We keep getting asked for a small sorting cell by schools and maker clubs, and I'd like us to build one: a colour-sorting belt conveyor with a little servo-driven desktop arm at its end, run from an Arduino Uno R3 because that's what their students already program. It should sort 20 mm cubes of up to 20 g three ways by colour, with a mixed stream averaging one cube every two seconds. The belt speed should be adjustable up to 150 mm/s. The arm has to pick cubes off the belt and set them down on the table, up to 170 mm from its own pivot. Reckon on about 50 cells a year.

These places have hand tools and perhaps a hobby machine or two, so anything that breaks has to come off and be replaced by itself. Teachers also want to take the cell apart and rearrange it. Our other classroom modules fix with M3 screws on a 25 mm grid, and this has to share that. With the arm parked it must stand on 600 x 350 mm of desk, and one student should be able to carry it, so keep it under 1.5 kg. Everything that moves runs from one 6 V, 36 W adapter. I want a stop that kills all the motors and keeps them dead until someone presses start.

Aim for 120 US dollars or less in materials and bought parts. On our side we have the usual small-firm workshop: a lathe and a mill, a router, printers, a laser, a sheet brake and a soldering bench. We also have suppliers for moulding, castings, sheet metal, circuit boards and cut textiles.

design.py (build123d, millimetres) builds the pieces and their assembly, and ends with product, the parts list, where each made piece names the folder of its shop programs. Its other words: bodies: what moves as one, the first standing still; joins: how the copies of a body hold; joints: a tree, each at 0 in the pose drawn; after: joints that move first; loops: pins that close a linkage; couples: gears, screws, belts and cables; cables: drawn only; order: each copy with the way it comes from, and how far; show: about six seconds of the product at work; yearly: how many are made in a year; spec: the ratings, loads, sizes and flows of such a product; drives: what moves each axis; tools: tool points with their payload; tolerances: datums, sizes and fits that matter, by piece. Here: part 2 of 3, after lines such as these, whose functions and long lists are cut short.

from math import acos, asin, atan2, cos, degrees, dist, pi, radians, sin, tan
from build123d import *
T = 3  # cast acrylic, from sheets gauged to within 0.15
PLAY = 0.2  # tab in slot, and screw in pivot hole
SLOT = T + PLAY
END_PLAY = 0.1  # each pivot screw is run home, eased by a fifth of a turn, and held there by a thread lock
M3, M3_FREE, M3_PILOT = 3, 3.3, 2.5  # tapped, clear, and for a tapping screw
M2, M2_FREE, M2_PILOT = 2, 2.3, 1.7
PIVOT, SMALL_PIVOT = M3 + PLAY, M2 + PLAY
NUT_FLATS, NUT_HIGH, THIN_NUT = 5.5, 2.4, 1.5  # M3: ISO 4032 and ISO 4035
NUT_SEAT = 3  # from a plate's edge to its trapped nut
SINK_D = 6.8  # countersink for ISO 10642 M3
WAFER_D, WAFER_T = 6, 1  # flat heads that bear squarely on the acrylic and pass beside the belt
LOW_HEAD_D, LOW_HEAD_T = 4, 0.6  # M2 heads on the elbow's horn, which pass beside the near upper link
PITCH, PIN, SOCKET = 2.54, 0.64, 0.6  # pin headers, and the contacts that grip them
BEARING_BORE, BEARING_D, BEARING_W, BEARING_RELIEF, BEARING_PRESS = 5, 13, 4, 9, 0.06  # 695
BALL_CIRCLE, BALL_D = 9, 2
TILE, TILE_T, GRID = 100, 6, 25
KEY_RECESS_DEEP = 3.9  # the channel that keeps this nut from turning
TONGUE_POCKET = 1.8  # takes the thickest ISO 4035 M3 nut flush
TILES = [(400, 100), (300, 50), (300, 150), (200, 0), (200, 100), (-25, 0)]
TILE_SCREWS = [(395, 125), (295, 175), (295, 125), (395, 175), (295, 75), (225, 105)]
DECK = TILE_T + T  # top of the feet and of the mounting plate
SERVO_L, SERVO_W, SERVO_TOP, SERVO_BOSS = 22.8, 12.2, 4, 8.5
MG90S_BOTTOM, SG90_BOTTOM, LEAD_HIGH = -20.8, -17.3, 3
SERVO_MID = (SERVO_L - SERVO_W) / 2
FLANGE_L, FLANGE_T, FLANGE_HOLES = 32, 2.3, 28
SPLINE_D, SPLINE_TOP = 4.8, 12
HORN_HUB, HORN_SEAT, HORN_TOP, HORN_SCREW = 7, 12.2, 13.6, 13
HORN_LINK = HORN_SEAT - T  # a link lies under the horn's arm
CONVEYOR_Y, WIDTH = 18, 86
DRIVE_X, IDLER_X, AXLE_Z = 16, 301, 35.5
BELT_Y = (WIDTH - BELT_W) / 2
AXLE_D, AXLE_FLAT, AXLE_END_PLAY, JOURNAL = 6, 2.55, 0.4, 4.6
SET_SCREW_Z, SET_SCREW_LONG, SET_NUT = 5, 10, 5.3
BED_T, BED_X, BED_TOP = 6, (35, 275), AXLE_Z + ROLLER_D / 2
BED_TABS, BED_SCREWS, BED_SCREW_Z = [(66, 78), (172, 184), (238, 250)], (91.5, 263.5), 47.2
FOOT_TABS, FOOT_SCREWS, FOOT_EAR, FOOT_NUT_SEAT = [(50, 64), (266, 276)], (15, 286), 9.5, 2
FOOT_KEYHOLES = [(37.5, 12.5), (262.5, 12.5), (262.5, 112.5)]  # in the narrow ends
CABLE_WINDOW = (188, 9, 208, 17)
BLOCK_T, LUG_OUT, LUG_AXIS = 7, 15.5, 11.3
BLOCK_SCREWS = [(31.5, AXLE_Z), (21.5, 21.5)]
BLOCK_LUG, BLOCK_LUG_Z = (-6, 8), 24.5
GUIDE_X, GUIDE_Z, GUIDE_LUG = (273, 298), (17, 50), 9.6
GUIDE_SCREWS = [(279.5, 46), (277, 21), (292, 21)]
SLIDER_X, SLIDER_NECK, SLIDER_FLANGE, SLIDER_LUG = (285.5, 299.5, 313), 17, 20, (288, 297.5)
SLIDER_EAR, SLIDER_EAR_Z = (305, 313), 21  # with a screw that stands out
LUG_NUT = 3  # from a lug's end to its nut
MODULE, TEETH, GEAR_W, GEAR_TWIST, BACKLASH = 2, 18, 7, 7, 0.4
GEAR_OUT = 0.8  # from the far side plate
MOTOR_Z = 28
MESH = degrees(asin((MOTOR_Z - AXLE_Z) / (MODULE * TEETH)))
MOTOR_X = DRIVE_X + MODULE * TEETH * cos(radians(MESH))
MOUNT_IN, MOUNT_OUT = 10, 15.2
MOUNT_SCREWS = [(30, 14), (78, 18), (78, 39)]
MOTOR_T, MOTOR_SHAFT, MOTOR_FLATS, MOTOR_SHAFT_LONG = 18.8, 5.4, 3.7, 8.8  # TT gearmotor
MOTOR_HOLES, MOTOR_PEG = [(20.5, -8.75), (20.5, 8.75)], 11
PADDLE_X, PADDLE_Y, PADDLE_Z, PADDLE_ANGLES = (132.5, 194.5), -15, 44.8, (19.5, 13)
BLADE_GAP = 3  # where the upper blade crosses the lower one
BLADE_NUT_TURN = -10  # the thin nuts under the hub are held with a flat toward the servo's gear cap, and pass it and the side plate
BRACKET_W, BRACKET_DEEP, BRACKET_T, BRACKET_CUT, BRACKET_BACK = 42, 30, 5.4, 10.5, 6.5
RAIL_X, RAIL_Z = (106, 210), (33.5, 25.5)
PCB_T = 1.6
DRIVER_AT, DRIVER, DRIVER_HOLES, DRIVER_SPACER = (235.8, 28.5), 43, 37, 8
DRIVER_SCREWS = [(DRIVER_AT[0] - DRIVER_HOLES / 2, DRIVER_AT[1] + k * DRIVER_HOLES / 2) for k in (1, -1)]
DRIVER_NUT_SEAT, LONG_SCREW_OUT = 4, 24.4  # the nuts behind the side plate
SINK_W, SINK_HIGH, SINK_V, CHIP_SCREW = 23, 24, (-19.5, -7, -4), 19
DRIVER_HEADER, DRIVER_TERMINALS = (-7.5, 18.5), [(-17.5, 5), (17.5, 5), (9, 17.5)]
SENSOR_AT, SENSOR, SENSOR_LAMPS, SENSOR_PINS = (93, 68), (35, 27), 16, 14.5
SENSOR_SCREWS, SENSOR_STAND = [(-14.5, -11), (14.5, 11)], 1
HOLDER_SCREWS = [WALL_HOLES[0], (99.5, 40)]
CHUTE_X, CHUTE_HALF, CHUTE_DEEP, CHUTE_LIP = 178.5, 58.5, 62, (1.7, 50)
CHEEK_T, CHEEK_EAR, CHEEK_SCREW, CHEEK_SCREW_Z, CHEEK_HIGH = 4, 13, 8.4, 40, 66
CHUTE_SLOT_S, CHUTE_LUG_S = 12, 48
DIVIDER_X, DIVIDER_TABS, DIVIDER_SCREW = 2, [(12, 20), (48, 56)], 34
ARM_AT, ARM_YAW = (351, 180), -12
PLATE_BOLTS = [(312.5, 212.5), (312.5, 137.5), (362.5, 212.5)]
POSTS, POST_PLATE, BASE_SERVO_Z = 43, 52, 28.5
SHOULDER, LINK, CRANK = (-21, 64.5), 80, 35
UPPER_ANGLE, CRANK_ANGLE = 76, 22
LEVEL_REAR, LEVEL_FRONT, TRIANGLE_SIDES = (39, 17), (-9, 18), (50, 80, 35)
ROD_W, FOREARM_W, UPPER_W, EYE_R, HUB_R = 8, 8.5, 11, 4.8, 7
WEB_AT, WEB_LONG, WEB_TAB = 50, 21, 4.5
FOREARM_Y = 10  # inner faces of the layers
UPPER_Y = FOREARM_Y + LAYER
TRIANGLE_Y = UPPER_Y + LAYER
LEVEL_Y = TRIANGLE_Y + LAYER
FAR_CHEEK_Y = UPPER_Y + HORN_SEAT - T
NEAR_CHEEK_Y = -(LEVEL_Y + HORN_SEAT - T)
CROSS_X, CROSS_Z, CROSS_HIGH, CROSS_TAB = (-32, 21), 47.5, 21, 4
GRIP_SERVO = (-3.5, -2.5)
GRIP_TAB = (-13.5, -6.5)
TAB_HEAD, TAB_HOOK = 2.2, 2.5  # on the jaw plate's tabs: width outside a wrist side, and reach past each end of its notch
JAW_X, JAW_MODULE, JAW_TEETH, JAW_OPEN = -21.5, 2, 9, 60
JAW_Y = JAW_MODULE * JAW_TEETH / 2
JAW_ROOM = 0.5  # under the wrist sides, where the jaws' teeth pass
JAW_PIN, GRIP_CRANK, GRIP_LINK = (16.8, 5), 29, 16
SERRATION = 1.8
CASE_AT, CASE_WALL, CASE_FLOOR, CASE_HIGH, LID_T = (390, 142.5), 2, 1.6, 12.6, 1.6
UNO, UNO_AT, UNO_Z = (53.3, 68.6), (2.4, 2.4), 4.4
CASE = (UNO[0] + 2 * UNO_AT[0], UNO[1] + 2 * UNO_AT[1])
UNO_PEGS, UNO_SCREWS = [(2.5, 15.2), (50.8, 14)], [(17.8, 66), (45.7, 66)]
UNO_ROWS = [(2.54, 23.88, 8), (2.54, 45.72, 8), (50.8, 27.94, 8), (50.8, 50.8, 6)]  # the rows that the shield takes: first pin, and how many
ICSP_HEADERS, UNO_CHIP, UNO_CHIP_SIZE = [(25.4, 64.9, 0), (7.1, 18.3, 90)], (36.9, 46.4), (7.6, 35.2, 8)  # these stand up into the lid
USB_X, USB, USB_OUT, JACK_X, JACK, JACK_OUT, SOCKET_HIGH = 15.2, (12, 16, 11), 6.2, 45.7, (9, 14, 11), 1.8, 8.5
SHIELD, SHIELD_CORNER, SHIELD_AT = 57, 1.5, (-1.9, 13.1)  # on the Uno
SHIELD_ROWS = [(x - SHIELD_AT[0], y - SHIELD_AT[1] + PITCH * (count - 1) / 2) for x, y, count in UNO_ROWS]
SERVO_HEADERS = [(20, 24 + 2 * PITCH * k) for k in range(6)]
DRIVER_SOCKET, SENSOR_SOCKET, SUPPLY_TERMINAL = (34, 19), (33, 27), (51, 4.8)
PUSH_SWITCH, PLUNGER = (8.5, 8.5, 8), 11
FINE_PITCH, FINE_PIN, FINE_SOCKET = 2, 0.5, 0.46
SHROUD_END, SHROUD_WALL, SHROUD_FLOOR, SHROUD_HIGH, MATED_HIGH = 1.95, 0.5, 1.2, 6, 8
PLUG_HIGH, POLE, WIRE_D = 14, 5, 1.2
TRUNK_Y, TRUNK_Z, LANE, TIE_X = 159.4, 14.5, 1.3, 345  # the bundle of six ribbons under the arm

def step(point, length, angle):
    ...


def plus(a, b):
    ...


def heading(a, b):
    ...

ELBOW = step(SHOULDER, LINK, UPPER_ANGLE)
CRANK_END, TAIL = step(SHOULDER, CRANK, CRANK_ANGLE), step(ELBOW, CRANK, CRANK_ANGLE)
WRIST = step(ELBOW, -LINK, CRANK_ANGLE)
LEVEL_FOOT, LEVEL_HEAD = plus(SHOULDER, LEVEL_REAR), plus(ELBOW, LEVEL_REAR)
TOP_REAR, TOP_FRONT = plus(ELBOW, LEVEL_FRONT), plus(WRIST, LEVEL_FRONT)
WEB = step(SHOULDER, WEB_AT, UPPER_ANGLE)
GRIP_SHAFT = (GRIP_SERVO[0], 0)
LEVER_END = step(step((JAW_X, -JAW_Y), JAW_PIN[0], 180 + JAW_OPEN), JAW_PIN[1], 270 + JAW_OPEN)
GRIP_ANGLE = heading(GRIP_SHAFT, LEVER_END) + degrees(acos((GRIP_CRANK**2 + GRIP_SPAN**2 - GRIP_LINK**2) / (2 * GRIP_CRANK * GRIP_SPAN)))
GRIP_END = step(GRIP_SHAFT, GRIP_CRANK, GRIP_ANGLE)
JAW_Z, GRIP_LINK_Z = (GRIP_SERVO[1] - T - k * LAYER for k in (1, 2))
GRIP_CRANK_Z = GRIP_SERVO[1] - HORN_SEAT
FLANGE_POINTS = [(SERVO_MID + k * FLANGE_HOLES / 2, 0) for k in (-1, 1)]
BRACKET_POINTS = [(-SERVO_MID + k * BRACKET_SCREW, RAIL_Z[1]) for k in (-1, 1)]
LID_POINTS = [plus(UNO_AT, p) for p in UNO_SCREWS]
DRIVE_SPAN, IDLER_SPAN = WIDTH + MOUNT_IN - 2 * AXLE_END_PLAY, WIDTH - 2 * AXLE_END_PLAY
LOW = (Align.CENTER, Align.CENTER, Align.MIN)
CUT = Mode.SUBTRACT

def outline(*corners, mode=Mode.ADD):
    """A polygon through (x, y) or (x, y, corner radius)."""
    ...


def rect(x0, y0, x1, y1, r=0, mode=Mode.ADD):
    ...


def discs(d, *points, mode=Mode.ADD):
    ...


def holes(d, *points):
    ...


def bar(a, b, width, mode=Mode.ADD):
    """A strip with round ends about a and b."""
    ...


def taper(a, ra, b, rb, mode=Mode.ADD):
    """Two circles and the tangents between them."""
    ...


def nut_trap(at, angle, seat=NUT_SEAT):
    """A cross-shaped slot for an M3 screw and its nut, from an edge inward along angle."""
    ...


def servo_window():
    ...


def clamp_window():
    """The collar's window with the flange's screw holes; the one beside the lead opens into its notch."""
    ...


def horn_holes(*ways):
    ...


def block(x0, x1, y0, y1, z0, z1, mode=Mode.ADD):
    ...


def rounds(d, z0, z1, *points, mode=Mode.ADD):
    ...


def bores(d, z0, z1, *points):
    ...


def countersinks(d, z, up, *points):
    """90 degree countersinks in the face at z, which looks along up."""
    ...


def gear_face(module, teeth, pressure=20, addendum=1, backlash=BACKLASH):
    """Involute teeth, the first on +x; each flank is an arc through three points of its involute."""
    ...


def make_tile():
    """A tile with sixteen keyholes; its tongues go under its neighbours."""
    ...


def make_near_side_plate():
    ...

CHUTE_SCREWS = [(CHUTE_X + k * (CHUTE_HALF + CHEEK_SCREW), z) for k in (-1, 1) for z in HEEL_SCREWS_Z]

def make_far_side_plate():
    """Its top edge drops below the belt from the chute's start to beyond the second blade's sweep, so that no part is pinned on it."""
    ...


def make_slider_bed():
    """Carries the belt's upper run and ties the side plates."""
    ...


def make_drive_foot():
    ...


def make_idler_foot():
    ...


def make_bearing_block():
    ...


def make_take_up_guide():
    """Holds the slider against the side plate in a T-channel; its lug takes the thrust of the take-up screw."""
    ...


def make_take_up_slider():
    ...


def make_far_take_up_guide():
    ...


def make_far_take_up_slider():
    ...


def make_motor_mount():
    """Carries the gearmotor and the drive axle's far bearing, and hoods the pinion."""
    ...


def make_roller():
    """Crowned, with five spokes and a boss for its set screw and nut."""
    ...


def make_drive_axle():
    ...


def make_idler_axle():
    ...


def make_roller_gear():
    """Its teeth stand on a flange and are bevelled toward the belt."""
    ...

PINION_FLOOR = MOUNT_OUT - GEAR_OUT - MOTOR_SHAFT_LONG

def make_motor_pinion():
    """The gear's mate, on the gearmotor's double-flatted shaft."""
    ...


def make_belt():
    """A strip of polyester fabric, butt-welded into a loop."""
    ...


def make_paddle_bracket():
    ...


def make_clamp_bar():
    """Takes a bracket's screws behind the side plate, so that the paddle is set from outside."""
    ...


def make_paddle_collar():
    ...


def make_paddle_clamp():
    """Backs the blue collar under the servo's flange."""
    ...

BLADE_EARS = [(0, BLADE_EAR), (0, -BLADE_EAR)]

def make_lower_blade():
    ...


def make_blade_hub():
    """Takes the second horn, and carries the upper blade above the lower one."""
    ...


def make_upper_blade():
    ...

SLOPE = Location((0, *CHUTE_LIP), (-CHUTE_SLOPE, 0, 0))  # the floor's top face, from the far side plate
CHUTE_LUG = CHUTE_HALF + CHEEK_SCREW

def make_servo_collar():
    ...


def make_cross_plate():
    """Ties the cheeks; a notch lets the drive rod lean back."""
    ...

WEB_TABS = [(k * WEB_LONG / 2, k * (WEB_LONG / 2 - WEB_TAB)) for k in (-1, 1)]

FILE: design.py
def make_arm_web():
    with BuildPart() as p:
        with BuildSketch():
            Rectangle(WEB_LONG, 2 * UPPER_Y)
            for x0, x1 in WEB_TABS:
                rect(x0, -UPPER_Y - T, x1, UPPER_Y + T)
            nut_trap((0, -UPPER_Y), 90)
            nut_trap((0, UPPER_Y), -90)
        extrude(amount=T)
    return p.part


def make_elbow_crank():
    with BuildPart() as p:
        with BuildSketch():
            taper((0, 0), HUB_R, (CRANK, 0), EYE_R)
            holes(PIVOT, (CRANK, 0))
            horn_holes(1)
        extrude(amount=T)
    return p.part


def make_rod():
    with BuildPart() as p:
        with BuildSketch():
            bar((0, 0), (LINK, 0), ROD_W)
            discs(2 * EYE_R, (0, 0), (LINK, 0))
            holes(M3, (0, 0))
            holes(PIVOT, (LINK, 0))
        extrude(amount=T)
    return p.part


def forearm(*pivots):
    with BuildPart() as p:
        with BuildSketch():
            bar((pivots[0], 0), (pivots[-1], 0), FOREARM_W)
            discs(2 * EYE_R, *[(x, 0) for x in pivots])
            holes(M3, *[(x, 0) for x in pivots])
        extrude(amount=T)
    return p.part


def make_forearm_lever():
    return forearm(-LINK, 0, CRANK)


def make_forearm_link():
    return forearm(-LINK, 0)


def make_triangle():
    """Three eyes, joined by hollow arcs that touch them."""
    eyes, sides = [(0, 0), LEVEL_REAR, LEVEL_FRONT], []
    for a, b, radius in zip(eyes, eyes[1:] + eyes[:1], TRIANGLE_SIDES):
        off = degrees(acos(dist(a, b) / 2 / (radius + EYE_R)))
        sides.append((step(a, EYE_R, heading(a, b) - off), step(b, EYE_R, heading(b, a) + off), radius))
    with BuildPart() as p:
        with BuildSketch():
            with BuildLine():
                for side, following in zip(sides, sides[1:] + sides[:1]):
                    TangentArc(side[1], following[0], tangent=RadiusArc(*side) % 1)
            make_face()
            holes(PIVOT, eyes[0])
            holes(M3, *eyes[1:])
        extrude(amount=T)
    return p.part


def make_pivot_spacer():
    with BuildPart() as p:
        with BuildSketch():
            Circle(ROD_W / 2)
            Circle(PIVOT / 2, mode=CUT)
        extrude(amount=T)
    return p.part


# ---- Gripper
def wrist_side_cuts():
    """The bar between these cuts lies between the tabs of the two wrist plates."""
    (x0, x1), z = GRIP_TAB, GRIP_SERVO[1]
    rect(x0 - PLAY / 2, z - 2 * T, x1 + PLAY / 2, z, mode=CUT)
    rect(x0 - PLAY / 2, z + FLANGE_T, x1 + PLAY / 2, z + FLANGE_T + SLOT, mode=CUT)
    holes(PIVOT, (0, 0))


def make_near_wrist_side():
    front, low = GRIP_TAB[0] - 2.5, GRIP_SERVO[1] - T + JAW_ROOM
    with BuildPart() as p:
        with BuildSketch():
            outline((front, low), (14, low, 2), (14, 1, 2), (2, 5.2, 5), (front, 5.2, 2))
            wrist_side_cuts()
        extrude(amount=T)
    return p.part


def make_far_wrist_side():
    front, low = GRIP_TAB[0] - 2.5, GRIP_SERVO[1] - T + JAW_ROOM
    with BuildPart() as p:
        with BuildSketch():
            outline((front, low), (14, low, 2), (14, 1, 2), (0, 7, 6), plus(LEVEL_FRONT, (4, 0)), plus(LEVEL_FRONT, (-4, 0)), (front, 5.2))
            discs(2 * EYE_R, LEVEL_FRONT)
            holes(PIVOT, LEVEL_FRONT)
            wrist_side_cuts()
        extrude(amount=T)
    return p.part


def wrist_plate(front):
    neck, (x0, x1) = FOREARM_Y - 0.3, GRIP_TAB
    rear = GRIP_SERVO[0] + SERVO_MID + FLANGE_HOLES / 2 + 3.5
    side = [(front, UPPER_Y, 2.5), (x0, UPPER_Y), (x0, UPPER_Y + T), (x1, UPPER_Y + T), (x1, neck, 1), (rear, neck, 3)]
    outline(*side, *[(x, -y, *r) for x, y, *r in side[::-1]])


def make_jaw_plate():
    """Its tabs end in heads, which keep the wrist sides on and tie the forearm links together."""
    (x0, x1), out = GRIP_TAB, UPPER_Y + SLOT
    with BuildPart() as p:
        with BuildSketch():
            wrist_plate(JAW_X - 4)
            rect(x0, -out, x1, out)
            for k in (-1, 1):
                rect(x0 - TAB_HOOK, k * out, x1 + TAB_HOOK, k * (out + TAB_HEAD), 0.6)
            with Locations(GRIP_SHAFT):
                servo_window()
                holes(M2, *FLANGE_POINTS)
            holes(M3, (JAW_X, -JAW_Y), (JAW_X, JAW_Y))
        extrude(amount=T)
    return p.part


def make_wrist_collar():
    with BuildPart() as p:
        with BuildSketch():
            wrist_plate(GRIP_TAB[0] - 2.7)
            with Locations(GRIP_SHAFT):
                clamp_window()
        extrude(amount=T)
    return p.part


def jaw(side, first_tooth):
    """Drawn shut, pointing along x; side is the way that it opens."""
    grip = 0.2 - JAW_Y
    finger = [(0, -4), (19, -3.5, 8), (25.5, grip, 3), (36, grip, 2), (36, -3, 5), (29.5, 2, 8), (18, 3.5, 15), (0, 6.5)]
    with Locations(Rot(0, 0, first_tooth)):
        add(gear_face(JAW_MODULE, JAW_TEETH, 25, 0.8))
    outline(*[(x, side * y, *r) for x, y, *r in finger])
    bar((25.5, -2 * side), (31, -4.5 * side), 2.2, mode=CUT)
    with Locations(*[(27.6 + SERRATION * k, side * grip) for k in range(4)]):
        RegularPolygon(0.6, 4, mode=CUT)
    holes(PIVOT, (0, 0))


def make_near_jaw():
    with BuildPart() as p:
        with BuildSketch():
            jaw(1, -90)
            discs(7, JAW_PIN)
            holes(M2, JAW_PIN)
        extrude(amount=T)
    return p.part


def make_far_jaw():
    with BuildPart() as p:
        with BuildSketch():
            jaw(-1, 90 + 180 / JAW_TEETH)
        extrude(amount=T)
    return p.part


def make_gripper_crank():
    with BuildPart() as p:
        with BuildSketch():
            taper((0, 0), 6, (GRIP_CRANK, 0), 3.2)
            holes(SMALL_PIVOT, (GRIP_CRANK, 0))
            horn_holes(1)
        extrude(amount=T)
    return p.part


def make_gripper_link():
    with BuildPart() as p:
        with BuildSketch():
            bar((0, 0), (GRIP_LINK, 0), 4)
            discs(6, (0, 0), (GRIP_LINK, 0))
            holes(M2, (0, 0))
            holes(SMALL_PIVOT, (GRIP_LINK, 0))
        extrude(amount=T)
    return p.part


# ---- Controller case and shield
def socket_cuts(z0, z1):
    for x, (w, long, _), out in ((USB_X, USB, USB_OUT), (JACK_X, JACK, JACK_OUT)):
        block(UNO_AT[0] + x - w / 2 - 0.4, UNO_AT[0] + x + w / 2 + 0.4, 0, UNO_AT[1] + long - out + 0.4, z0, z1, mode=CUT)


def make_controller_case():
    pegs = [plus(UNO_AT, point) for point in UNO_PEGS]
    with BuildPart() as p:
        with BuildSketch():
            rect(0, 0, *CASE, 2)
        extrude(amount=CASE_HIGH)
        block(CASE_WALL, CASE[0] - CASE_WALL, CASE_WALL, CASE[1] - CASE_WALL, CASE_FLOOR, CASE_HIGH, mode=CUT)
        socket_cuts(UNO_Z + PCB_T - 0.4, CASE_HIGH)
        rounds(6.4, CASE_FLOOR, UNO_Z, *pegs, *LID_POINTS)
        rounds(2.8, UNO_Z, UNO_Z + PCB_T, *pegs)
        bores(M3_FREE, 0, UNO_Z, *LID_POINTS)
    return p.part


def make_controller_lid():
    with BuildPart() as p:
        with BuildSketch():
            rect(0, 0, *CASE, 2)
            for x, y in ((UNO_ROWS[0][0], 17), (UNO_ROWS[2][0], 26)):
                rect(UNO_AT[0] + x - 1.7, UNO_AT[1] + y, UNO_AT[0] + x + 1.7, UNO_AT[1] + 65.4, mode=CUT)
            with Locations(*[Location(plus(UNO_AT, at), turn) for *at, turn in ICSP_HEADERS]):
                Rectangle(2 * PITCH + 1.8, PITCH + 3.8, mode=CUT)
            with Locations(plus(UNO_AT, UNO_CHIP)):
                Rectangle(UNO_CHIP_SIZE[0] + 1.2, UNO_CHIP_SIZE[1] + 1.2, mode=CUT)
        extrude(amount=LID_T)
        socket_cuts(0, LID_T)
        rounds(5.6, UNO_Z + PCB_T - CASE_HIGH, 0, *LID_POINTS)
        bores(M3_FREE, -CASE_HIGH, LID_T, *LID_POINTS)
        countersinks(SINK_D, LID_T, 1, *LID_POINTS)  # keep the heads clear of the shield's joints
    return p.part


def make_shield():
    """Feeds the seven motors through a latching stop circuit and four fuses."""
    with BuildPart() as p:
        with BuildSketch():
            rect(0, 0, SHIELD, SHIELD, SHIELD_CORNER)
        extrude(amount=PCB_T)
    return p.part


# ---- Bought units
def spline(z0, z1, mode=Mode.ADD):
    """The servo's 20-tooth spline."""
    with Locations((0, 0, z0)):
        add(Solid.extrude(Face(Wire.make_polygon([step((0, 0), SPLINE_D / 2 - 0.25 * (k % 2), 9 * k) for k in range(40)])), (0, 0, z1 - z0)), mode=mode)


def servo(bottom):
    with BuildPart() as p:
        with BuildSketch(Plane.XY.offset(bottom)):
            rect(-SERVO_W / 2, -SERVO_W / 2, SERVO_L - SERVO_W / 2, SERVO_W / 2, 0.8)
        extrude(amount=SERVO_TOP - bottom)
        with BuildSketch(Plane.XY.offset(bottom + 4)):
            rect(-SERVO_W, -SERVO_W, SERVO_L, SERVO_W)
            rect(0.2 - SERVO_W / 2, 0.2 - SERVO_W / 2, SERVO_L - SERVO_W / 2 - 0.2, SERVO_W / 2 - 0.2, 0.6, mode=CUT)
        extrude(amount=0.3, mode=CUT)
        bores(2.2, bottom, bottom + 0.6, *[(SERVO_MID + i * 9.3, j * 4.1) for i in (-1, 1) for j in (-1, 1)])
        with BuildSketch():
            rect(SERVO_MID - FLANGE_L / 2, -SERVO_W / 2, SERVO_MID + FLANGE_L / 2, SERVO_W / 2, 1)
            holes(M2_FREE, *FLANGE_POINTS)
        extrude(amount=-FLANGE_T)
        rounds(SERVO_W - PLAY, SERVO_TOP, SERVO_BOSS)
        rounds(5.4, SERVO_TOP, SERVO_BOSS - 1, (SERVO_W / 2, 0))
        bores(4.1, 0, SERVO_BOSS)
    return p.part


def make_arm_servo():
    return servo(MG90S_BOTTOM)


def make_paddle_servo():
    return servo(SG90_BOTTOM)


def make_servo_output():
    with BuildPart() as p:
        rounds(4, 0.1, SERVO_BOSS + 0.1)
        spline(SERVO_BOSS + 0.1, SPLINE_TOP)
        bores(M2, SPLINE_TOP - 5.5, SPLINE_TOP)
    return p.part


def horn(*ways):
    with BuildPart() as p:
        with BuildSketch(Plane.XY.offset(HORN_SEAT)):
            for way in ways:
                taper((0, 0), 3, (way * 15.5, 0), 2.2)
                holes(1, *[(way * x, 0) for x in (5.5, 7.8, 10.1, 15.7)])
                holes(M2_FREE - 0.2, (way * HORN_SCREW, 0))
        extrude(amount=HORN_TOP - HORN_SEAT)
        rounds(HORN_HUB, HORN_LINK - PLAY, HORN_TOP)
        spline(SERVO_BOSS, SPLINE_TOP, CUT)
        bores(M2_FREE, SPLINE_TOP, HORN_TOP)
    return p.part


def make_single_horn():
    return horn(1)


def make_double_horn():
    return horn(-1, 1)


def make_gearmotor():
    with BuildPart() as p:
        with BuildSketch():
            outline((-11.2, -11.2, 6), (25.8, -11.2), (25.8, 11.2), (-11.2, 11.2, 6))
            holes(3.1, *MOTOR_HOLES)
        extrude(amount=MOTOR_T)
        with BuildSketch(Plane.YZ.offset(25.8)):
            with Locations((0, MOTOR_T / 2)):
                Circle(11)
                Rectangle(30, 17.4, mode=Mode.INTERSECT)
        extrude(amount=11)
        rounds(4, -2, 0, (MOTOR_PEG, 0))
        bores(MOTOR_SHAFT + 0.1, 0, 12)
    return p.part


def make_gearmotor_can():
    with BuildPart() as p:
        with BuildSketch(Plane.YZ.offset(36.8)):
            with Locations((0, MOTOR_T / 2)):
                Circle(10)
                Rectangle(30, 15.2, mode=Mode.INTERSECT)
        extrude(amount=15)
        with Locations(Plane((51.8, 0, MOTOR_T / 2), z_dir=(1, 0, 0))):
            Cylinder(4.8, 2, align=LOW)
    return p.part


def make_gearmotor_shaft():
    with BuildPart() as p:
        with BuildSketch():
            Circle(MOTOR_SHAFT / 2)
            Rectangle(MOTOR_FLATS, 2 * MOTOR_SHAFT, mode=Mode.INTERSECT)
        extrude(amount=-MOTOR_SHAFT_LONG)
        rounds(MOTOR_SHAFT, 0, 11.9)
        bores(M2, -MOTOR_SHAFT_LONG, 5.5 - MOTOR_SHAFT_LONG)
    return p.part


def row(count):
    return [(PITCH * (k - (count - 1) / 2), 0) for k in range(count)]


def header(count):
    with BuildPart() as p:
        Box(count * PITCH, PITCH, PITCH, align=LOW)
        with Locations(*row(count)):
            Box(PIN, PIN, PITCH + 6, align=LOW)
    return p.part


def plug(count):
    with BuildPart() as p:
        Box(count * PITCH, PITCH, PLUG_HIGH, align=LOW)
        with Locations(*row(count)):
            Box(SOCKET, SOCKET, 7, align=LOW, mode=CUT)
    return p.part


def shroud(ways, inset, z0, z1, mode=Mode.ADD):
    count, _, front, back = ways
    half = FINE_PITCH * (count - 1) / 2 + SHROUD_END - inset
    block(-half, half, front + inset, back - inset, z0, z1, mode=mode)


def shroud_key(ways, play, mode=Mode.ADD):
    """The plug's rib, or its window in the shroud's back wall."""
    count, _, _, back = ways
    half = FINE_PITCH * (count - 1) / 2 - SHROUD_WALL - play
    block(-half, half, back - 2 * SHROUD_WALL, back, SHROUD_FLOOR, SHROUD_HIGH, mode=mode)


def keyed_socket(ways):
    with BuildPart() as p:
        shroud(ways, 0, 0, SHROUD_HIGH)
        shroud(ways, SHROUD_WALL, SHROUD_FLOOR, SHROUD_HIGH, CUT)
        shroud_key(ways, 0, CUT)
        with GridLocations(FINE_PITCH, FINE_PITCH, *ways[:2]):
            Box(FINE_PIN, FINE_PIN, SHROUD_HIGH - 1, align=LOW)
    return p.part


def keyed_plug(ways):
    with BuildPart() as p:
        shroud(ways, SHROUD_WALL + PLAY / 2, SHROUD_FLOOR, MATED_HIGH)
        shroud(ways, 0, MATED_HIGH - 1, MATED_HIGH)
        shroud_key(ways, PLAY / 2)
        with GridLocations(FINE_PITCH, FINE_PITCH, *ways[:2]):
            Box(FINE_SOCKET, FINE_SOCKET, SHROUD_HIGH, align=LOW, mode=CUT)
    return p.part


def terminal(count):
    """A 5 mm screw terminal; the wires go in from -y."""
    with BuildPart() as p:
        with BuildSketch(Plane.YZ.offset(-POLE * count / 2)):
            outline((-3.7, 0), (3.7, 0), (3.7, 6), (2.6, 10), (-2.6, 10), (-3.7, 6))
        extrude(amount=POLE * count)
        for k in range(count):
            x = POLE * (k - (count - 1) / 2)
            bores(3.4, 8, 10, (x, 0))
            block(x - 1.6, x + 1.6, -3.7, 0, 1.8, 5.2, mode=CUT)
    return p.part


def make_push_switch():
    with BuildPart() as p:
        Box(*PUSH_SWITCH, align=LOW)
        Box(3, 3, PLUNGER, align=LOW)
    return p.part


def push_cap(d, high):
    with BuildPart() as p:
        rounds(d, PLUNGER, PLUNGER + high)
        fillet(p.edges().group_by(Axis.Z)[-1], 1)
    return p.part


def make_rail_transistor():
    """A MOSFET in a DPAK case."""
    with BuildPart() as p:
        block(-3.3, 3.3, -3.1, 3.1, 0, 2.3)
        block(-2.7, 2.7, 2.5, 4.2, 0, 0.5)
        for x in (-2.3, 2.3):
            block(x - 0.4, x + 0.4, -5.8, -2.5, 0, 0.5)
    return p.part


def make_latch_thyristor():
    """In a SOT-223 case."""
    with BuildPart() as p:
        block(-3.25, 3.25, -1.75, 1.75, 0, 1.6)
        block(-1.5, 1.5, 1.2, 3.4, 0, 0.3)
        for x in (-2.3, 0, 2.3):
            block(x - 0.35, x + 0.35, -3.4, -1.2, 0, 0.3)
    return p.part


def make_fuse():
    with BuildPart() as p:
        Box(4.6, 3.2, 1, align=LOW)
    return p.part


def make_driver_board():
    with BuildPart() as p:
        with BuildSketch():
            RectangleRounded(DRIVER, DRIVER, 1)
            with GridLocations(DRIVER_HOLES, DRIVER_HOLES, 2, 2):
                Circle(1.6, mode=CUT)
        extrude(amount=-PCB_T)
        with GridLocations(33, 0, 2, 1), Locations((0, -8)), GridLocations(0, 3.4, 1, 4):
            Box(5, 2.6, 2, align=LOW)
        block(-2, 4.5, 9.5, 13.3, 0, 2.3)  # regulator
    return p.part


def make_driver_heat_sink():
    with BuildPart() as p:
        with BuildSketch():
            rect(-SINK_W / 2, SINK_V[1], SINK_W / 2, SINK_V[2])
            for k in range(6):
                x = (SINK_W - 1.6) * (k / 5 - 0.5)
                outline((x - 0.8, SINK_V[1]), (x - 0.3, SINK_V[0]), (x + 0.3, SINK_V[0]), (x + 0.8, SINK_V[1]))
        extrude(amount=SINK_HIGH)
    return p.part


def make_driver_chip():
    with BuildPart() as p:
        block(-10, 10, SINK_V[2], SINK_V[2] + 4.6, 5, 15.5)
    return p.part


def make_driver_chip_tab():
    with BuildPart() as p:
        with BuildSketch(Plane.XZ.offset(-SINK_V[2])):
            outline((-10, 15.5), (10, 15.5), (10, 21), (8.5, 22.5), (-8.5, 22.5), (-10, 21))
        extrude(amount=-1.6)
        with Locations(Plane((0, SINK_V[2] + 1.6, CHIP_SCREW), z_dir=(0, 1, 0))):
            Cone(2.7, 2, 2, align=LOW)
            with Locations((0, 0, 2)):
                cross_recess(3)
    return p.part


def make_driver_chip_leads():
    with BuildPart() as p:
        with Locations((0, SINK_V[2] + 4)), GridLocations(1.27 * 1.8, 0, 8, 1):
            Box(0.8, 0.5, 5, align=LOW)
        block(-8.5, 8.5, SINK_V[2] + 3.75, SINK_V[2] + 4.25, 0, 0.4)
    return p.part


def make_driver_capacitor():
    with BuildPart() as p:
        rounds(8, 0, 10.5)
        fillet(p.edges().group_by(Axis.Z)[-1], 0.7)
    return p.part


def make_sensor_board():
    with BuildPart() as p:
        with BuildSketch():
            Rectangle(*SENSOR)
            holes(M2_FREE, *SENSOR_SCREWS, *[(-x, y) for x, y in SENSOR_SCREWS])
        extrude(amount=-PCB_T)
        with GridLocations(0, 18, 1, 2):
            Box(4, 2, 1, align=LOW)
        with GridLocations(SENSOR_LAMPS, 2.6, 2, 2):
            Box(3.2, 1.6, 0.6, align=LOW)
        with GridLocations(2 * SENSOR_PINS, PITCH, 2, 4):
            Cone(0.9, 0.35, 1.4, align=LOW)
    return p.part


def make_sensor_chip():
    with BuildPart() as p:
        Box(4, 5, 1.6, align=LOW)
        with GridLocations(0, 1.27, 1, 4):
            Box(6.2, 0.45, 0.8, align=LOW)
    return p.part


def make_sensor_lamp():
    with BuildPart() as p:
        rounds(5, 0, 8.6)
        fillet(p.edges().group_by(Axis.Z)[-1], 2.3)
        rounds(5.8, 0, 1)
    return p.part


def make_controller_board():
    with BuildPart() as p:
        with BuildSketch():
            rect(0, 0, *UNO, 1)
            holes(3.2, *UNO_PEGS, *UNO_SCREWS)
        extrude(amount=-PCB_T)
        for x, y in ((UNO_ROWS[0][0], 17.5), (UNO_ROWS[2][0], 26.6)):
            block(x - PITCH / 2, x + PITCH / 2, y, 64.8, 0, SOCKET_HIGH)
        with Locations(*[(x, y + PITCH * k, SOCKET_HIGH) for x, y, count in UNO_ROWS for k in range(count)]):
            Box(SOCKET, SOCKET, 13, mode=CUT)
        with Locations(UNO_CHIP):
            Box(10, UNO_CHIP_SIZE[1], 4.5, align=LOW)
            Box(*UNO_CHIP_SIZE, align=LOW)
        with Locations(*[Location(at, turn) for *at, turn in ICSP_HEADERS]):
            Box(3 * PITCH, 2 * PITCH, PITCH, align=LOW)
            with GridLocations(PITCH, PITCH, 3, 2):
                Box(PIN, PIN, PITCH + 6, align=LOW)
    return p.part


def make_usb_socket():
    w, long, high = USB
    with BuildPart() as p:
        block(-w / 2, w / 2, 0, long, 0, high)
        with BuildSketch(Plane.XZ):
            outline((-4.3, 1.6), (4.3, 1.6), (4.3, 7.8), (2.8, 9.4), (-2.8, 9.4), (-4.3, 7.8))
            rect(-2.8, 3.9, 2.8, 7.1, mode=CUT)
        extrude(amount=-8.5, mode=CUT)
    return p.part


def make_power_jack():
    w, long, high = JACK
    with BuildPart() as p:
        block(-w / 2, w / 2, 0, 3.5, 0, high)
        with BuildSketch(Plane.XZ):
            outline((-w / 2, 0), (w / 2, 0), (w / 2, high - 0.5, 4), (-w / 2, high - 0.5, 4))
        extrude(amount=-long)
        with BuildSketch(Plane.XZ):
            discs(6.3, (0, 6.5))
            holes(2, (0, 6.5))
        extrude(amount=-9, mode=CUT)
    return p.part


def make_cable_tie():
    half, top = 2 * WIRE_D + 0.1, 5.5 * LANE + 0.1
    with BuildPart() as p:
        with BuildSketch(Plane.YZ):
            rect(-half - 1, -LANE / 2 - 1.1, half + 1, top + 0.9, 1.3)
            rect(-half, -LANE / 2 - 0.1, half, top, 0.3, mode=CUT)
        extrude(amount=1.25, both=True)
        block(-2.2, 2.2, -half - 4, -half - 0.5, 1, 5.5)
    return p.part


# ---- Standard parts
PAN_HEADS = {2: (4, 1.6), 2.2: (4.2, 1.8), 2.9: (5.5, 2.4), 3: (5.6, 2.4)}


def cross_recess(d):
    for turn in (0, 90):
        Box(d, 0.25 * d, 0.8 * d, rotation=(0, 0, turn), mode=CUT)


def pan_screw(d, length, pointed=False):
    (head, high), (tip, taper_long) = PAN_HEADS[d], (0.1 * d, 0.8 * d) if pointed else (0.38 * d, 0.12 * d)
    with BuildPart() as p:
        with BuildSketch(Plane.XZ):
            outline((0, -length), (tip, -length), (d / 2, taper_long - length), (d / 2, 0), (head / 2, 0), (head / 2, high, 0.55 * high), (0, high))
        revolve(axis=Axis.Z)
        with Locations((0, 0, high)):
            cross_recess(d)
    return p.part


def sunk_screw(length):
    head = SINK_D - 0.1
    with BuildPart() as p:
        with BuildSketch(Plane.XZ):
            outline((0, -length), (1.2, -length), (M3 / 2, 0.3 - length), (M3 / 2, (M3 - head) / 2), (head / 2, 0), (0, 0))
        revolve(axis=Axis.Z)
        cross_recess(M3)
    return p.part


def wafer_screw(length):
    with BuildPart() as p:
        with BuildSketch(Plane.XZ):
            outline((0, -length), (0.3, -length), (M3 / 2, 2.4 - length), (M3 / 2, 0), (WAFER_D / 2, 0), (WAFER_D / 2, WAFER_T, 0.8), (0, WAFER_T))
        revolve(axis=Axis.Z)
        with Locations((0, 0, WAFER_T)):
            cross_recess(2.5)
    return p.part


def low_head_screw(length):
    with BuildPart() as p:
        rounds(M2, -length, 0)
        chamfer(p.edges().group_by(Axis.Z)[0], 0.25)
        rounds(LOW_HEAD_D, 0, LOW_HEAD_T)
        fillet(p.edges().group_by(Axis.Z)[-1], 0.3)
        with Locations((0, 0, LOW_HEAD_T)):
            cross_recess(1.6)
    return p.part


def hex_bolt(length):
    with BuildPart() as p:
        rounds(M3, -length, 0)
        chamfer(p.edges().group_by(Axis.Z)[0], 0.35)
        with BuildSketch():
            RegularPolygon(NUT_FLATS / 2, 6, major_radius=False)
        extrude(amount=2)
    return p.part


def hex_nut(high=NUT_HIGH, nylon=False):
    with BuildPart() as p:
        with BuildSketch():
            RegularPolygon(NUT_FLATS / 2, 6, major_radius=False)
        extrude(amount=high)
        if nylon:
            with Locations((0, 0, NUT_HIGH)):
                Cone(2.6, 2.2, 4 - NUT_HIGH, align=LOW)
        bores(M3, 0, 4)
    return p.part


def set_screw(length):
    with BuildPart() as p:
        rounds(M3, -length, 0)
        chamfer(p.edges().filter_by(GeomType.CIRCLE), 0.4)
        with BuildSketch():
            RegularPolygon(0.75, 6, major_radius=False)
        extrude(amount=-2, mode=CUT)
    return p.part


def ring(inner, outer, high):
    with BuildPart() as p:
        rounds(outer, 0, high)
        bores(inner, 0, high)
    return p.part


def bearing_ring(inner, outer, ball_play, mode):
    with BuildPart() as p:
        add(ring(inner, outer, BEARING_W))
        with Locations((0, 0, BEARING_W / 2)):
            Torus(BALL_CIRCLE / 2, BALL_D / 2 + ball_play, mode=mode)
    return p.part


# ---- Places
X, Y, Z = Vector(1, 0, 0), Vector(0, 1, 0), Vector(0, 0, 1)


def facing(point, way, across=None):
    return Location(Plane(point, x_dir=across, z_dir=way))


def upright(x, y, z, angle=0, way=-1):
    """A frame in a plane of constant y; its z points along way times y, its x rises by angle."""
    return facing((x, y, z), Y * way, (cos(radians(angle)), 0, sin(radians(angle))))


def spun(angle):
    return Rot(0, 0, angle)


FLIP = Rot(180, 0, 0)
CONVEYOR = Pos(0, CONVEYOR_Y, 0)
NEAR, FAR = CONVEYOR * upright(0, 0, 0), CONVEYOR * upright(0, WIDTH, 0)  # on the side plates' outer faces
SIDES = [(NEAR, 1), (FAR, -1)]
MOUNT = FAR * FLIP
MOTOR = MOUNT * Pos(MOTOR_X, -MOTOR_Z, MOUNT_OUT)
PINION_TURN = spun(-MESH - 180 / TEETH)
PINION = MOTOR * Pos(0, 0, GEAR_OUT - MOUNT_OUT) * PINION_TURN
ROLLERS = [NEAR * Pos(x, AXLE_Z) * spun(MESH) for x in (DRIVE_X, IDLER_X)]

ROLLER_ENDS = [place * Pos(0, 0, BELT_Y - WIDTH) for place in ROLLERS]
BEARINGS = [ROLLERS[0], ROLLERS[0] * Pos(0, 0, -WIDTH - MOUNT_IN - BEARING_W), ROLLERS[1], ROLLERS[1] * Pos(0, 0, -WIDTH - BEARING_W)]
BRACKETS = [CONVEYOR * Pos(x, PADDLE_Y, PADDLE_Z) for x in PADDLE_X]
PADDLES = [place * spun(angle) for place, angle in zip(BRACKETS, PADDLE_ANGLES)]
DRIVER_FACE = NEAR * Pos(*DRIVER_AT, DRIVER_SPACER + PCB_T)
DRIVER_BLOCKS = [DRIVER_FACE * Pos(*at) * spun(turn) for at, turn in zip(DRIVER_TERMINALS, (-90, 90, 180))]
DRIVER_PINS = DRIVER_FACE * Pos(*DRIVER_HEADER)
DRIVER_PLUG = DRIVER_PINS * Pos(-1.5 * PITCH, 0)
HOLDER = FAR * Pos(*SENSOR_AT)
SENSOR_FACE = HOLDER * Pos(0, 0, SENSOR_STAND + PCB_T)
SENSOR_ROWS = [HOLDER * Pos(k * SENSOR_PINS, 0, SENSOR_STAND) * FLIP * spun(90) for k in (-1, 1)]
CHUTE = CONVEYOR * Pos(CHUTE_X, WIDTH, 0)
CHUTE_FLOOR = CHUTE * SLOPE
BASE_SERVO = Pos(*ARM_AT, BASE_SERVO_Z) * spun(-90)
ARM = Pos(*ARM_AT) * spun(ARM_YAW)
BASE_HORN = ARM * Pos(0, 0, BASE_SERVO_Z)
GRIPPER = ARM * Pos(WRIST[0], 0, WRIST[1])
GRIPPER_SERVO = GRIPPER * Pos(GRIP_SERVO[0], 0, GRIP_SERVO[1]) * FLIP
GRIPPER_HORN = GRIPPER_SERVO * spun(-GRIP_ANGLE)
CASE_PLACE = Pos(*CASE_AT, DECK)
UNO_TOP = CASE_PLACE * Pos(*UNO_AT, UNO_Z + PCB_T)
SHIELD_PLACE = UNO_TOP * Pos(*SHIELD_AT, SOCKET_HIGH + PITCH)
SHIELD_TOP = SHIELD_PLACE * Pos(0, 0, PCB_T)
THREE_PINS = [SHIELD_TOP * Pos(*at) for at in SERVO_HEADERS]
DRIVER_PORT, SENSOR_PORT = (SHIELD_TOP * Pos(*at) for at in (DRIVER_SOCKET, SENSOR_SOCKET))


def on_arm(point, y, angle=0, way=-1):
    return ARM * upright(point[0], y, point[1], angle, way)


def far_layer(point, y, angle=0):
    """A plate whose inner face lies y to the far side of the arm's middle."""
    return on_arm(point, y + T, angle)


def near_layer(point, y, angle=0):
    return on_arm(point, -y, angle)


def pivot(point, y, way):
    """A pivot screw's head, just clear of the face at y."""
    return on_arm(point, y + way * END_PLAY / 2, 0, way)


def along_lug(side, out, x, z, way):
    """On the line of a lug's screw."""
    return side * facing((x, z, out * LUG_AXIS), X * way, Z)


SHOULDER_SERVO, SHOULDER_HORN = (on_arm(SHOULDER, FAR_CHEEK_Y + T, angle) for angle in (0, UPPER_ANGLE))
ELBOW_SERVO, ELBOW_HORN = (on_arm(SHOULDER, NEAR_CHEEK_Y - T, angle, 1) for angle in (0, CRANK_ANGLE))
ARM_SERVOS, PADDLE_SERVOS = [BASE_SERVO, SHOULDER_SERVO, ELBOW_SERVO, GRIPPER_SERVO], [place * spun(180) for place in BRACKETS]
HORNS = [BASE_HORN, SHOULDER_HORN, ELBOW_HORN, GRIPPER_HORN, *PADDLES]
PAN_HEAD_HORNS = [place for place in HORNS if place is not ELBOW_HORN]
UNDER_FLANGE = Pos(0, 0, -FLANGE_T - T)
WEB_PLACE = on_arm(WEB, 0, UPPER_ANGLE) * Rot(90, 0, 0)
PIVOTS = [
    pivot(SHOULDER, -FOREARM_Y, 1), pivot(CRANK_END, -LEVEL_Y - T, -1),
    *[pivot(at, -UPPER_Y - T, -1) for at in (ELBOW, WRIST)], *[pivot(at, UPPER_Y + T, 1) for at in (WRIST, TOP_FRONT)],
    pivot(LEVEL_FOOT, FAR_CHEEK_Y + T, 1), pivot(LEVEL_HEAD, LEVEL_Y + T, 1),
    *[GRIPPER * Pos(JAW_X, k * JAW_Y, JAW_Z - END_PLAY / 2) * FLIP for k in (-1, 1)],
]
LONG_PIVOTS = [pivot(TAIL, -TRIANGLE_Y - T, -1), pivot(ELBOW, TRIANGLE_Y + T, 1), pivot(TOP_REAR, FOREARM_Y, -1)]
LINK_PIVOTS = [GRIPPER * Pos(*at, z - END_PLAY / 2) * FLIP for at, z in ((GRIP_END, GRIP_CRANK_Z), (LEVER_END, GRIP_LINK_Z))]
# Each joint of an M3x10 screw and a trapped nut: on the plate's edge, z pointing out through the other plate
TRAPS = [
    *[side * facing((x, BED_SCREW_Z, -out * T), Z * out, Y) for side, out in SIDES for x in BED_SCREWS],
    CHUTE_FLOOR * facing((DIVIDER_X, DIVIDER_SCREW, 0), -Z, X),
    *[on_arm((x, CROSS_Z), y, 0, way) for y, way in ((NEAR_CHEEK_Y, -1), (FAR_CHEEK_Y, 1)) for x in CROSS_X],
    *[on_arm(WEB, way * UPPER_Y, UPPER_ANGLE + 90, way) for way in (-1, 1)],
]
FOOT_TRAPS = [CONVEYOR * facing((x, y, DECK), -Z, Y) for x in FOOT_SCREWS for y in (T / 2, WIDTH - T / 2)]
CHUTE_BOLTS = [*[CHUTE_FLOOR * Pos(k * CHUTE_LUG, CHUTE_LUG_S, SLOT) for k in (-1, 1)], *[CHUTE * upright(k * CHUTE_LUG, CHUTE_DEEP + T, CHEEK_SCREW_Z, 0, 1) for k in (-1, 1)]]
STACKING = [SHIELD_PLACE * Pos(*at) * spun(90) * FLIP for at in SHIELD_ROWS]


# ---- Wiring
SERVO_WIRES = ("#e8901c", "#b02818", "#5a2c14")  # pulse, 6 V, ground


def fixed(*points):
    return [("frame", Vector(point)) for point in points]


def by_conveyor(*points):
    return carried("frame", CONVEYOR, *points)


def carried(body, place, *points):
    return [(body, (place * Pos(point)).position) for point in points]


def in_row(body, place, pitch, *points):
    """Points at which the wires lie pitch apart along the place's x."""
    row = (place * Pos(pitch, 0, 0)).position - place.position
    return [(*point, row) for point in carried(body, place, *points)]


def from_plug(place):
    return in_row("frame", place, PITCH, (0, 0, PITCH + PLUG_HIGH), (0, 0, PITCH + PLUG_HIGH + 3))


def from_keyed_plug(place, along, across):
    """A ribbon whose middle lies so many pitches from the plug's."""
    return in_row("frame", place * Pos(along * FINE_PITCH, across * FINE_PITCH), FINE_PITCH, (0, 0, MATED_HIGH), (0, 0, PLUG_HIGH))


def from_terminal(place, pitch):
    return in_row("frame", place, pitch, (0, -1, 3.5), (0, -5, 3.5))


def into_servo(body, place, bottom=MG90S_BOTTOM):
    return in_row(body, place * spun(90), WIRE_D, (0, SERVO_W / 2 + 4, bottom + LEAD_HIGH), (0, SERVO_W / 2, bottom + LEAD_HIGH))


def ribbon(colours, route):
    """Wires side by side along one route, twisting evenly from one row that is given to the next."""
    points = [point[1] for point in route]
    legs = [(b - a).normalized() for a, b in zip(points, points[1:])]
    ways = [sum(legs[max(k - 1, 0):k + 1], Vector()).normalized() for k in range(len(points))]
    rows = {k: point[2] for k, point in enumerate(route) if len(point) > 2}
    for first, last in zip(list(rows), list(rows)[1:]):
        across = [rows[first]]
        for way in ways[first + 1:last + 1]:
            across.append((across[-1] - way * across[-1].dot(way)).normalized())
        twist = degrees(atan2(across[-1].cross(rows[last]).dot(ways[last]), across[-1].dot(rows[last])))
        for k in range(first + 1, last):
            rows[k] = across[k - first].rotate(Axis((0, 0, 0), ways[k]), twist * (k - first) / (last - first)) * WIRE_D
    return [{"d": WIRE_D, "finish": f"{colour} plastic",
             "through": [[route[k][0], list(point + rows[k] * (n - (len(colours) - 1) / 2)), list(ways[k])] for k, point in enumerate(points)]} for n, colour in enumerate(colours)]


def trunk(lane):
    """The bundle from the shield, between the arm's posts and its base servo, down to the chute."""
    z = LANE * lane
    flat = in_row("frame", Pos(0, TRUNK_Y, z) * spun(90), WIRE_D, (0, -394, 34), (0, -385, 25), (0, -373, TRUNK_Z), (0, -TIE_X, TRUNK_Z), (0, -327, TRUNK_Z - 1.5))
    return flat + fixed((298, 155 - lane, 12 + z), (265, 148 - lane, 8.5 + z))


def under_belt(lane):
    """Through the windows of both side plates."""
    x, z = CABLE_WINDOW[0] + 3.5 + 4.2 * lane, (CABLE_WINDOW[1] + CABLE_WINDOW[3]) / 2
    return by_conveyor((228, 121 - 2 * lane, 10 + lane), (x + 6, 110 - 3 * lane, z), (x, WIDTH + 4, z), (x, WIDTH - 8, z), (x, 8, z), (x, -2, z))


cables = [
    *ribbon(SERVO_WIRES, from_plug(THREE_PINS[5]) + fixed((405, 210, 54), (395, 212, 48), (386, 206, 32), (384, 188, 19), (384, 162, 12), (381, 147, 11.5), (371, 143, 11.5), (364, 153, 11.5),
                                                           (364, 176, 11.5), (364, 190, 11.5), (357, 195, 11)) + into_servo("frame", BASE_SERVO)),
    # The turret's and the gripper's leads hang in loops that outlast the whole travel
    *ribbon(SERVO_WIRES, from_plug(THREE_PINS[4]) + fixed((409, 207, 64), (402, 215, 65), (396, 225, 44), (391, 238, 18), (372, 245, 10), (355, 241, 20))
            + carried("turret", ARM, (-12, 51, 39), (-30, 47, 46), (-36, 44, 58)) + into_servo("turret", SHOULDER_SERVO)),
    *ribbon(SERVO_WIRES, from_plug(THREE_PINS[2]) + fixed((409, 189, 64), (403, 179, 66), (396, 162, 48), (384, 145, 29), (352, 141, 24), (318, 138, 24), (298, 134, 27))
            + carried("turret", ARM, (-58, -52, 38), (-64, -50, 53), (-57, -49, 67), (-42, -49, 70)) + into_servo("turret", ELBOW_SERVO)),
    *ribbon(SERVO_WIRES, from_plug(THREE_PINS[3]) + fixed((413, 201, 58), (412, 213, 56), (409, 226, 32), (403, 234, 22), (398, 229, 35), (400, 207, 63))
            + carried("turret", ARM, (42, 9, 88)) + carried("upper arm", ARM, (30, 1, 111), (12, 0, 127), (-4, 0, 131))
            + carried("forearm", ARM, (-22, 0, 133), (-46, 0, 136)) + carried("wrist", GRIPPER, (6, 0, 28), (-8, 0, 28), (-16.5, 0, 21.5)) + into_servo("wrist", GRIPPER_SERVO)),
    *ribbon(SERVO_WIRES, from_plug(THREE_PINS[0]) + fixed((409, 176, 53), (404, 165, 48)) + trunk(4) + under_belt(0)
            + by_conveyor((186, -11, 14), (177, -14, 15), (168, -15, 14), (156, -15, 22), (148, -15, 29)) + into_servo("frame", PADDLE_SERVOS[0], SG90_BOTTOM)),
    *ribbon(SERVO_WIRES, from_plug(THREE_PINS[1]) + fixed((408, 181, 57), (402, 167, 51)) + trunk(5) + under_belt(1)
            + by_conveyor((198, -11, 13), (206, -15, 16), (211, -15, 24)) + into_servo("frame", PADDLE_SERVOS[1], SG90_BOTTOM)),
    *ribbon(("#ececec", "#9a9aa4", "#ececec"), from_keyed_plug(DRIVER_PORT, -1.5, 0) + fixed((420, 171, 51), (412, 161, 47)) + trunk(3) + under_belt(2)  # ENB, IN4, IN3
            + by_conveyor((201, -13, 17), (206, -25, 21), (214, -32, 24), (221, -35, 33), (223.5, -35, 42)) + from_plug(DRIVER_PLUG)[::-1]),
    *ribbon(("#ececec", "#9a9aa4", "#d8607c"), from_keyed_plug(DRIVER_PORT, 1.5, 0) + fixed((430, 169, 53), (427, 159, 50), (411, 157, 42)) + trunk(2) + under_belt(3)  # 5 V, ground, 6 V
            + by_conveyor((202, -13, 11), (200, -25, 16), (212, -37, 21), (228, -40, 34), (237, -34, 43), (241, -26, 51), (244, -18, 54)) + from_terminal(DRIVER_BLOCKS[2], -POLE)[::-1]),
    *ribbon(("#3c9c48", "#e4d040", "#e8801c", "#c02820"), from_keyed_plug(SENSOR_PORT, 0, -0.5) + fixed((422, 176, 57), (421, 161, 55), (413, 153, 40)) + trunk(0)  # S3, S2, OUT, 5 V
            + by_conveyor((230, 129, 8.5), (190, 130, 8), (140, 131, 5), (104, 131, 12), (90, 128, 44), (86, 122, 66), (81, 115, 75), (78.5, 110, 72)) + from_plug(SENSOR_ROWS[0])[::-1]),
    *ribbon(("#3848c0", "#7858b8", "#8c8c94", "#3a2a20"), from_keyed_plug(SENSOR_PORT, 0, 0.5) + fixed((420, 183, 58), (414, 171, 53), (405, 161, 42)) + trunk(1)  # S0, S1, OE, ground
            + by_conveyor((230, 124, 8.5), (190, 124, 8), (140, 125, 5), (108, 125, 13), (98, 124, 45), (99, 119, 64), (104, 112, 70)) + from_plug(SENSOR_ROWS[1])[::-1]),
    *ribbon(("#181818", "#c02820"), from_terminal(DRIVER_BLOCKS[0], POLE) + by_conveyor((210, -13, 26), (208, -10, 17), (206.2, -2, 14), (206.2, 6, 14), (185, 27, 16), (105, 57, 12), (88, 75, 12))
            + in_row("frame", CONVEYOR, WIRE_D, (88, 91, 12)) + by_conveyor((98, 103, 12), (111, 110, 20)) + in_row("frame", MOTOR * spun(-90), 14, (0, 57, MOTOR_T / 2), (0, 51.8, MOTOR_T / 2))),
]


if __name__ == "__main__":
    tile, roller, bracket, blue_collar, collar, cross_plate = make_tile(), make_roller(), make_paddle_bracket(), make_paddle_collar(), make_servo_collar(), make_cross_plate()
    rod, spacer, output, single_horn, double_horn = make_rod(), make_pivot_spacer(), make_servo_output(), make_single_horn(), make_double_horn()
    mg90s, sg90, clamp_bar = make_arm_servo(), make_paddle_servo(), make_clamp_bar()
    header_3, header_4, header_8, plug_3, plug_4, terminal_2 = header(3), header(4), header(8), plug(3), plug(4), terminal(2)
    capacitor, lamp, clamp = make_driver_capacitor(), make_sensor_lamp(), make_paddle_clamp()
    push_switch, transistor, fuse = make_push_switch(), make_rail_transistor(), make_fuse()
    m3 = {length: pan_screw(M3, length) for length in (6, 8, 10, 12, 16, 20, 25, 30)}
    m2 = {length: pan_screw(M2, length) for length in (5, 6, 8)}
    tapping = {size: pan_screw(*size, True) for size in ((2.9, 13), (2.9, 16), (2.9, 25), (2.2, 6.5))}
    forming, low_head = pan_screw(2.2, 12), low_head_screw(5)
    sunk, long_sunk, wafer, bolt, grub = sunk_screw(8), sunk_screw(20), wafer_screw(10), hex_bolt(30), set_screw(SET_SCREW_LONG)
    nut, thin_nut, lock_nut = hex_nut(), hex_nut(THIN_NUT), hex_nut(nylon=True)
    blade_spacer, standoff = ring(3.2, 5.6, BLADE_GAP), ring(3.2, 5.6, DRIVER_SPACER)
    inner_ring, outer_ring = bearing_ring(BEARING_BORE, 7.8, 0.02, CUT), bearing_ring(8.2, BEARING_D, 0, Mode.ADD)
    assembly = Compound(children=[
        *[Pos(*at) * tile for at in TILES],  # Tile
        *[Pos(*at, TILE_T) * m3[6] for at in TILE_SCREWS],  # Tile screw
        *[Pos(x, y, TONGUE_POCKET - THIN_NUT) * spun(90 if x % GRID else 0) * thin_nut for x, y in TILE_SCREWS],  # Tile nut
        NEAR * Pos(0, 0, -T) * make_near_side_plate(),  # Near side plate-1
        FAR * make_far_side_plate(),  # Far side plate-1
        CONVEYOR * Pos(0, 0, BED_TOP - BED_T) * make_slider_bed(),  # Slider bed-1
        CONVEYOR * Pos(0, 0, TILE_T) * make_drive_foot(),  # Drive foot-1
        CONVEYOR * Pos(0, 0, TILE_T) * make_idler_foot(),  # Idler foot-1
        NEAR * make_bearing_block(),  # Bearing block-1
        NEAR * make_take_up_guide(),  # Take-up guide-1
        NEAR * make_take_up_slider(),  # Take-up slider-1
        FAR * make_far_take_up_guide(),  # Far take-up guide-1
        FAR * make_far_take_up_slider(),  # Far take-up slider-1
        MOUNT * make_motor_mount(),  # Motor mount-1
        *[place * outer_ring for place in BEARINGS],  # Bearing outer ring
        *[place * inner_ring for place in BEARINGS],  # Bearing inner ring
        *[place * roller for place in ROLLER_ENDS],  # Roller
        *[place * facing((AXLE_FLAT + SET_SCREW_LONG, 0, SET_SCREW_Z), X, Z) * grub for place in ROLLER_ENDS],  # Set screw
        *[place * facing((SET_NUT, 0, SET_SCREW_Z), X, Z) * nut for place in ROLLER_ENDS],  # Roller nut
        ROLLERS[0] * Pos(0, 0, -AXLE_END_PLAY - DRIVE_SPAN) * make_drive_axle(),  # Drive axle-1
        ROLLERS[1] * Pos(0, 0, -AXLE_END_PLAY - IDLER_SPAN) * make_idler_axle(),  # Idler axle-1
        ROLLERS[0] * Pos(0, 0, -WIDTH - GEAR_OUT - GEAR_W) * make_roller_gear(),  # Roller gear-1
        PINION * make_motor_pinion(),  # Motor pinion-1
        NEAR * Pos(DRIVE_X, AXLE_Z, BELT_Y - WIDTH) * make_belt(),  # Belt-1
        MOTOR * make_gearmotor(),  # Gearmotor-1
        MOTOR * make_gearmotor_can(),  # Gearmotor can-1
        MOTOR * PINION_TURN * make_gearmotor_shaft(),  # Gearmotor shaft-1
        *[MOTOR * Pos(*at, MOTOR_T) * tapping[2.9, 25] for at in MOTOR_HOLES],  # Motor screw
        PINION * Pos(0, 0, PINION_FLOOR - 2) * FLIP * m2[6],  # Pinion screw-1
        *[NEAR * Pos(*at, -T) * FLIP * wafer for at in BLOCK_SCREWS + GUIDE_SCREWS],  # Block screw
        *[FAR * Pos(*at, T) * wafer for at in GUIDE_SCREWS + MOUNT_SCREWS + HOLDER_SCREWS + CHUTE_SCREWS],  # Block screw
        *[along_lug(*side, GUIDE_X[0] - PLAY, AXLE_Z, -1) * bolt for side in SIDES],  # Take-up screw
        *[along_lug(*side, GUIDE_X[0] + GUIDE_LUG, AXLE_Z, 1) * lock_nut for side in SIDES],  # Thrust nut
        *[along_lug(*side, SLIDER_LUG[0] + LUG_NUT + 0.3, AXLE_Z, 1) * nut for side in SIDES],  # Lug nut
        *[along_lug(*side, SLIDER_EAR[0] + LUG_NUT, SLIDER_EAR_Z, 1) * nut for side in SIDES],  # Lug nut
        along_lug(NEAR, 1, BLOCK_LUG[0] + LUG_NUT + 0.3, BLOCK_LUG_Z, 1) * nut,  # Lug nut
        *[along_lug(*side, SLIDER_EAR[0], SLIDER_EAR_Z, -1) * m3[16] for side in SIDES],  # Coupling screw
        along_lug(NEAR, 1, BLOCK_LUG[1], BLOCK_LUG_Z, 1) * m3[25],  # Long coupling screw-1
        *[place * Pos(0, 0, T) * m3[10] for place in TRAPS],  # Frame screw
        *[place * Pos(0, 0, -NUT_SEAT - NUT_HIGH) * nut for place in TRAPS],  # Frame nut
        *[place * Pos(0, 0, T) * sunk for place in FOOT_TRAPS],  # Foot screw
        *[place * Pos(0, 0, -FOOT_NUT_SEAT - NUT_HIGH) * nut for place in FOOT_TRAPS],  # Foot nut
        *[Pos(*at, DECK) * m3[8] for at in FOOT_KEYHOLES + PLATE_BOLTS],  # Deck screw
        *[Pos(*at, KEY_RECESS_DEEP - NUT_HIGH) * spun(90) * nut for at in FOOT_KEYHOLES + PLATE_BOLTS],  # Deck nut
        *[place * bracket for place in BRACKETS],  # Paddle bracket
        *[place * UNDER_FLANGE * blue_collar for place in BRACKETS],  # Paddle collar
        *[place * UNDER_FLANGE * Pos(0, 0, -T) * clamp for place in BRACKETS],  # Paddle clamp
        *[place * sg90 for place in PADDLE_SERVOS],  # Paddle servo
        *[place * output for place in PADDLES],  # Paddle servo output
        *[place * UNDER_FLANGE * Pos(*at, -T) * FLIP * forming for place in PADDLE_SERVOS for at in FLANGE_POINTS],  # Paddle servo screw
        *[NEAR * Pos(x + dx, z, BRACKET_BACK) * tapping[2.9, 16] for x in PADDLE_X for dx, z in BRACKET_POINTS],  # Bracket screw
        *[NEAR * Pos(x - SERVO_MID, RAIL_Z[1], -T) * FLIP * clamp_bar for x in PADDLE_X],  # Clamp bar
        PADDLES[0] * Pos(0, 0, HORN_LINK) * make_lower_blade(),  # Lower blade-1
        PADDLES[1] * Pos(0, 0, HORN_LINK) * make_blade_hub(),  # Blade hub-1
        PADDLES[1] * Pos(0, 0, HORN_SEAT + BLADE_GAP) * make_upper_blade(),  # Upper blade-1
        *[PADDLES[1] * Pos(*at, HORN_SEAT) * blade_spacer for at in BLADE_EARS],  # Blade spacer
        *[PADDLES[1] * Pos(*at, HORN_SEAT + BLADE_GAP + T) * m3[12] for at in BLADE_EARS],  # Blade screw
        *[PADDLES[1] * Pos(*at, HORN_LINK - THIN_NUT) * spun(BLADE_NUT_TURN) * thin_nut for at in BLADE_EARS],  # Blade nut
        DRIVER_FACE * make_driver_board(),  # Driver board-1
        DRIVER_FACE * make_driver_heat_sink(),  # Driver heat sink-1
        DRIVER_FACE * make_driver_chip(),  # Driver chip-1
        DRIVER_FACE * make_driver_chip_tab(),  # Driver chip tab-1
        DRIVER_FACE * make_driver_chip_leads(),  # Driver chip leads-1
        *[DRIVER_FACE * Pos(*at) * capacitor for at in ((-6.5, 11), (6.5, 5))],  # Driver capacitor
        *[place * terminal_2 for place in DRIVER_BLOCKS[:2]],  # Driver motor terminal
        DRIVER_BLOCKS[2] * terminal(3),  # Driver supply terminal-1
        DRIVER_PINS * header(6),  # Driver header-1
        *[NEAR * Pos(*at) * standoff for at in DRIVER_SCREWS],  # Driver spacer
        NEAR * Pos(*DRIVER_SCREWS[0], DRIVER_SPACER + PCB_T) * m3[20],  # Driver screw-1
        NEAR * Pos(*DRIVER_SCREWS[1], LONG_SCREW_OUT) * m3[30],  # Long driver screw-1
        NEAR * Pos(*DRIVER_SCREWS[1], DRIVER_SPACER + PCB_T) * nut,  # Driver nut-1
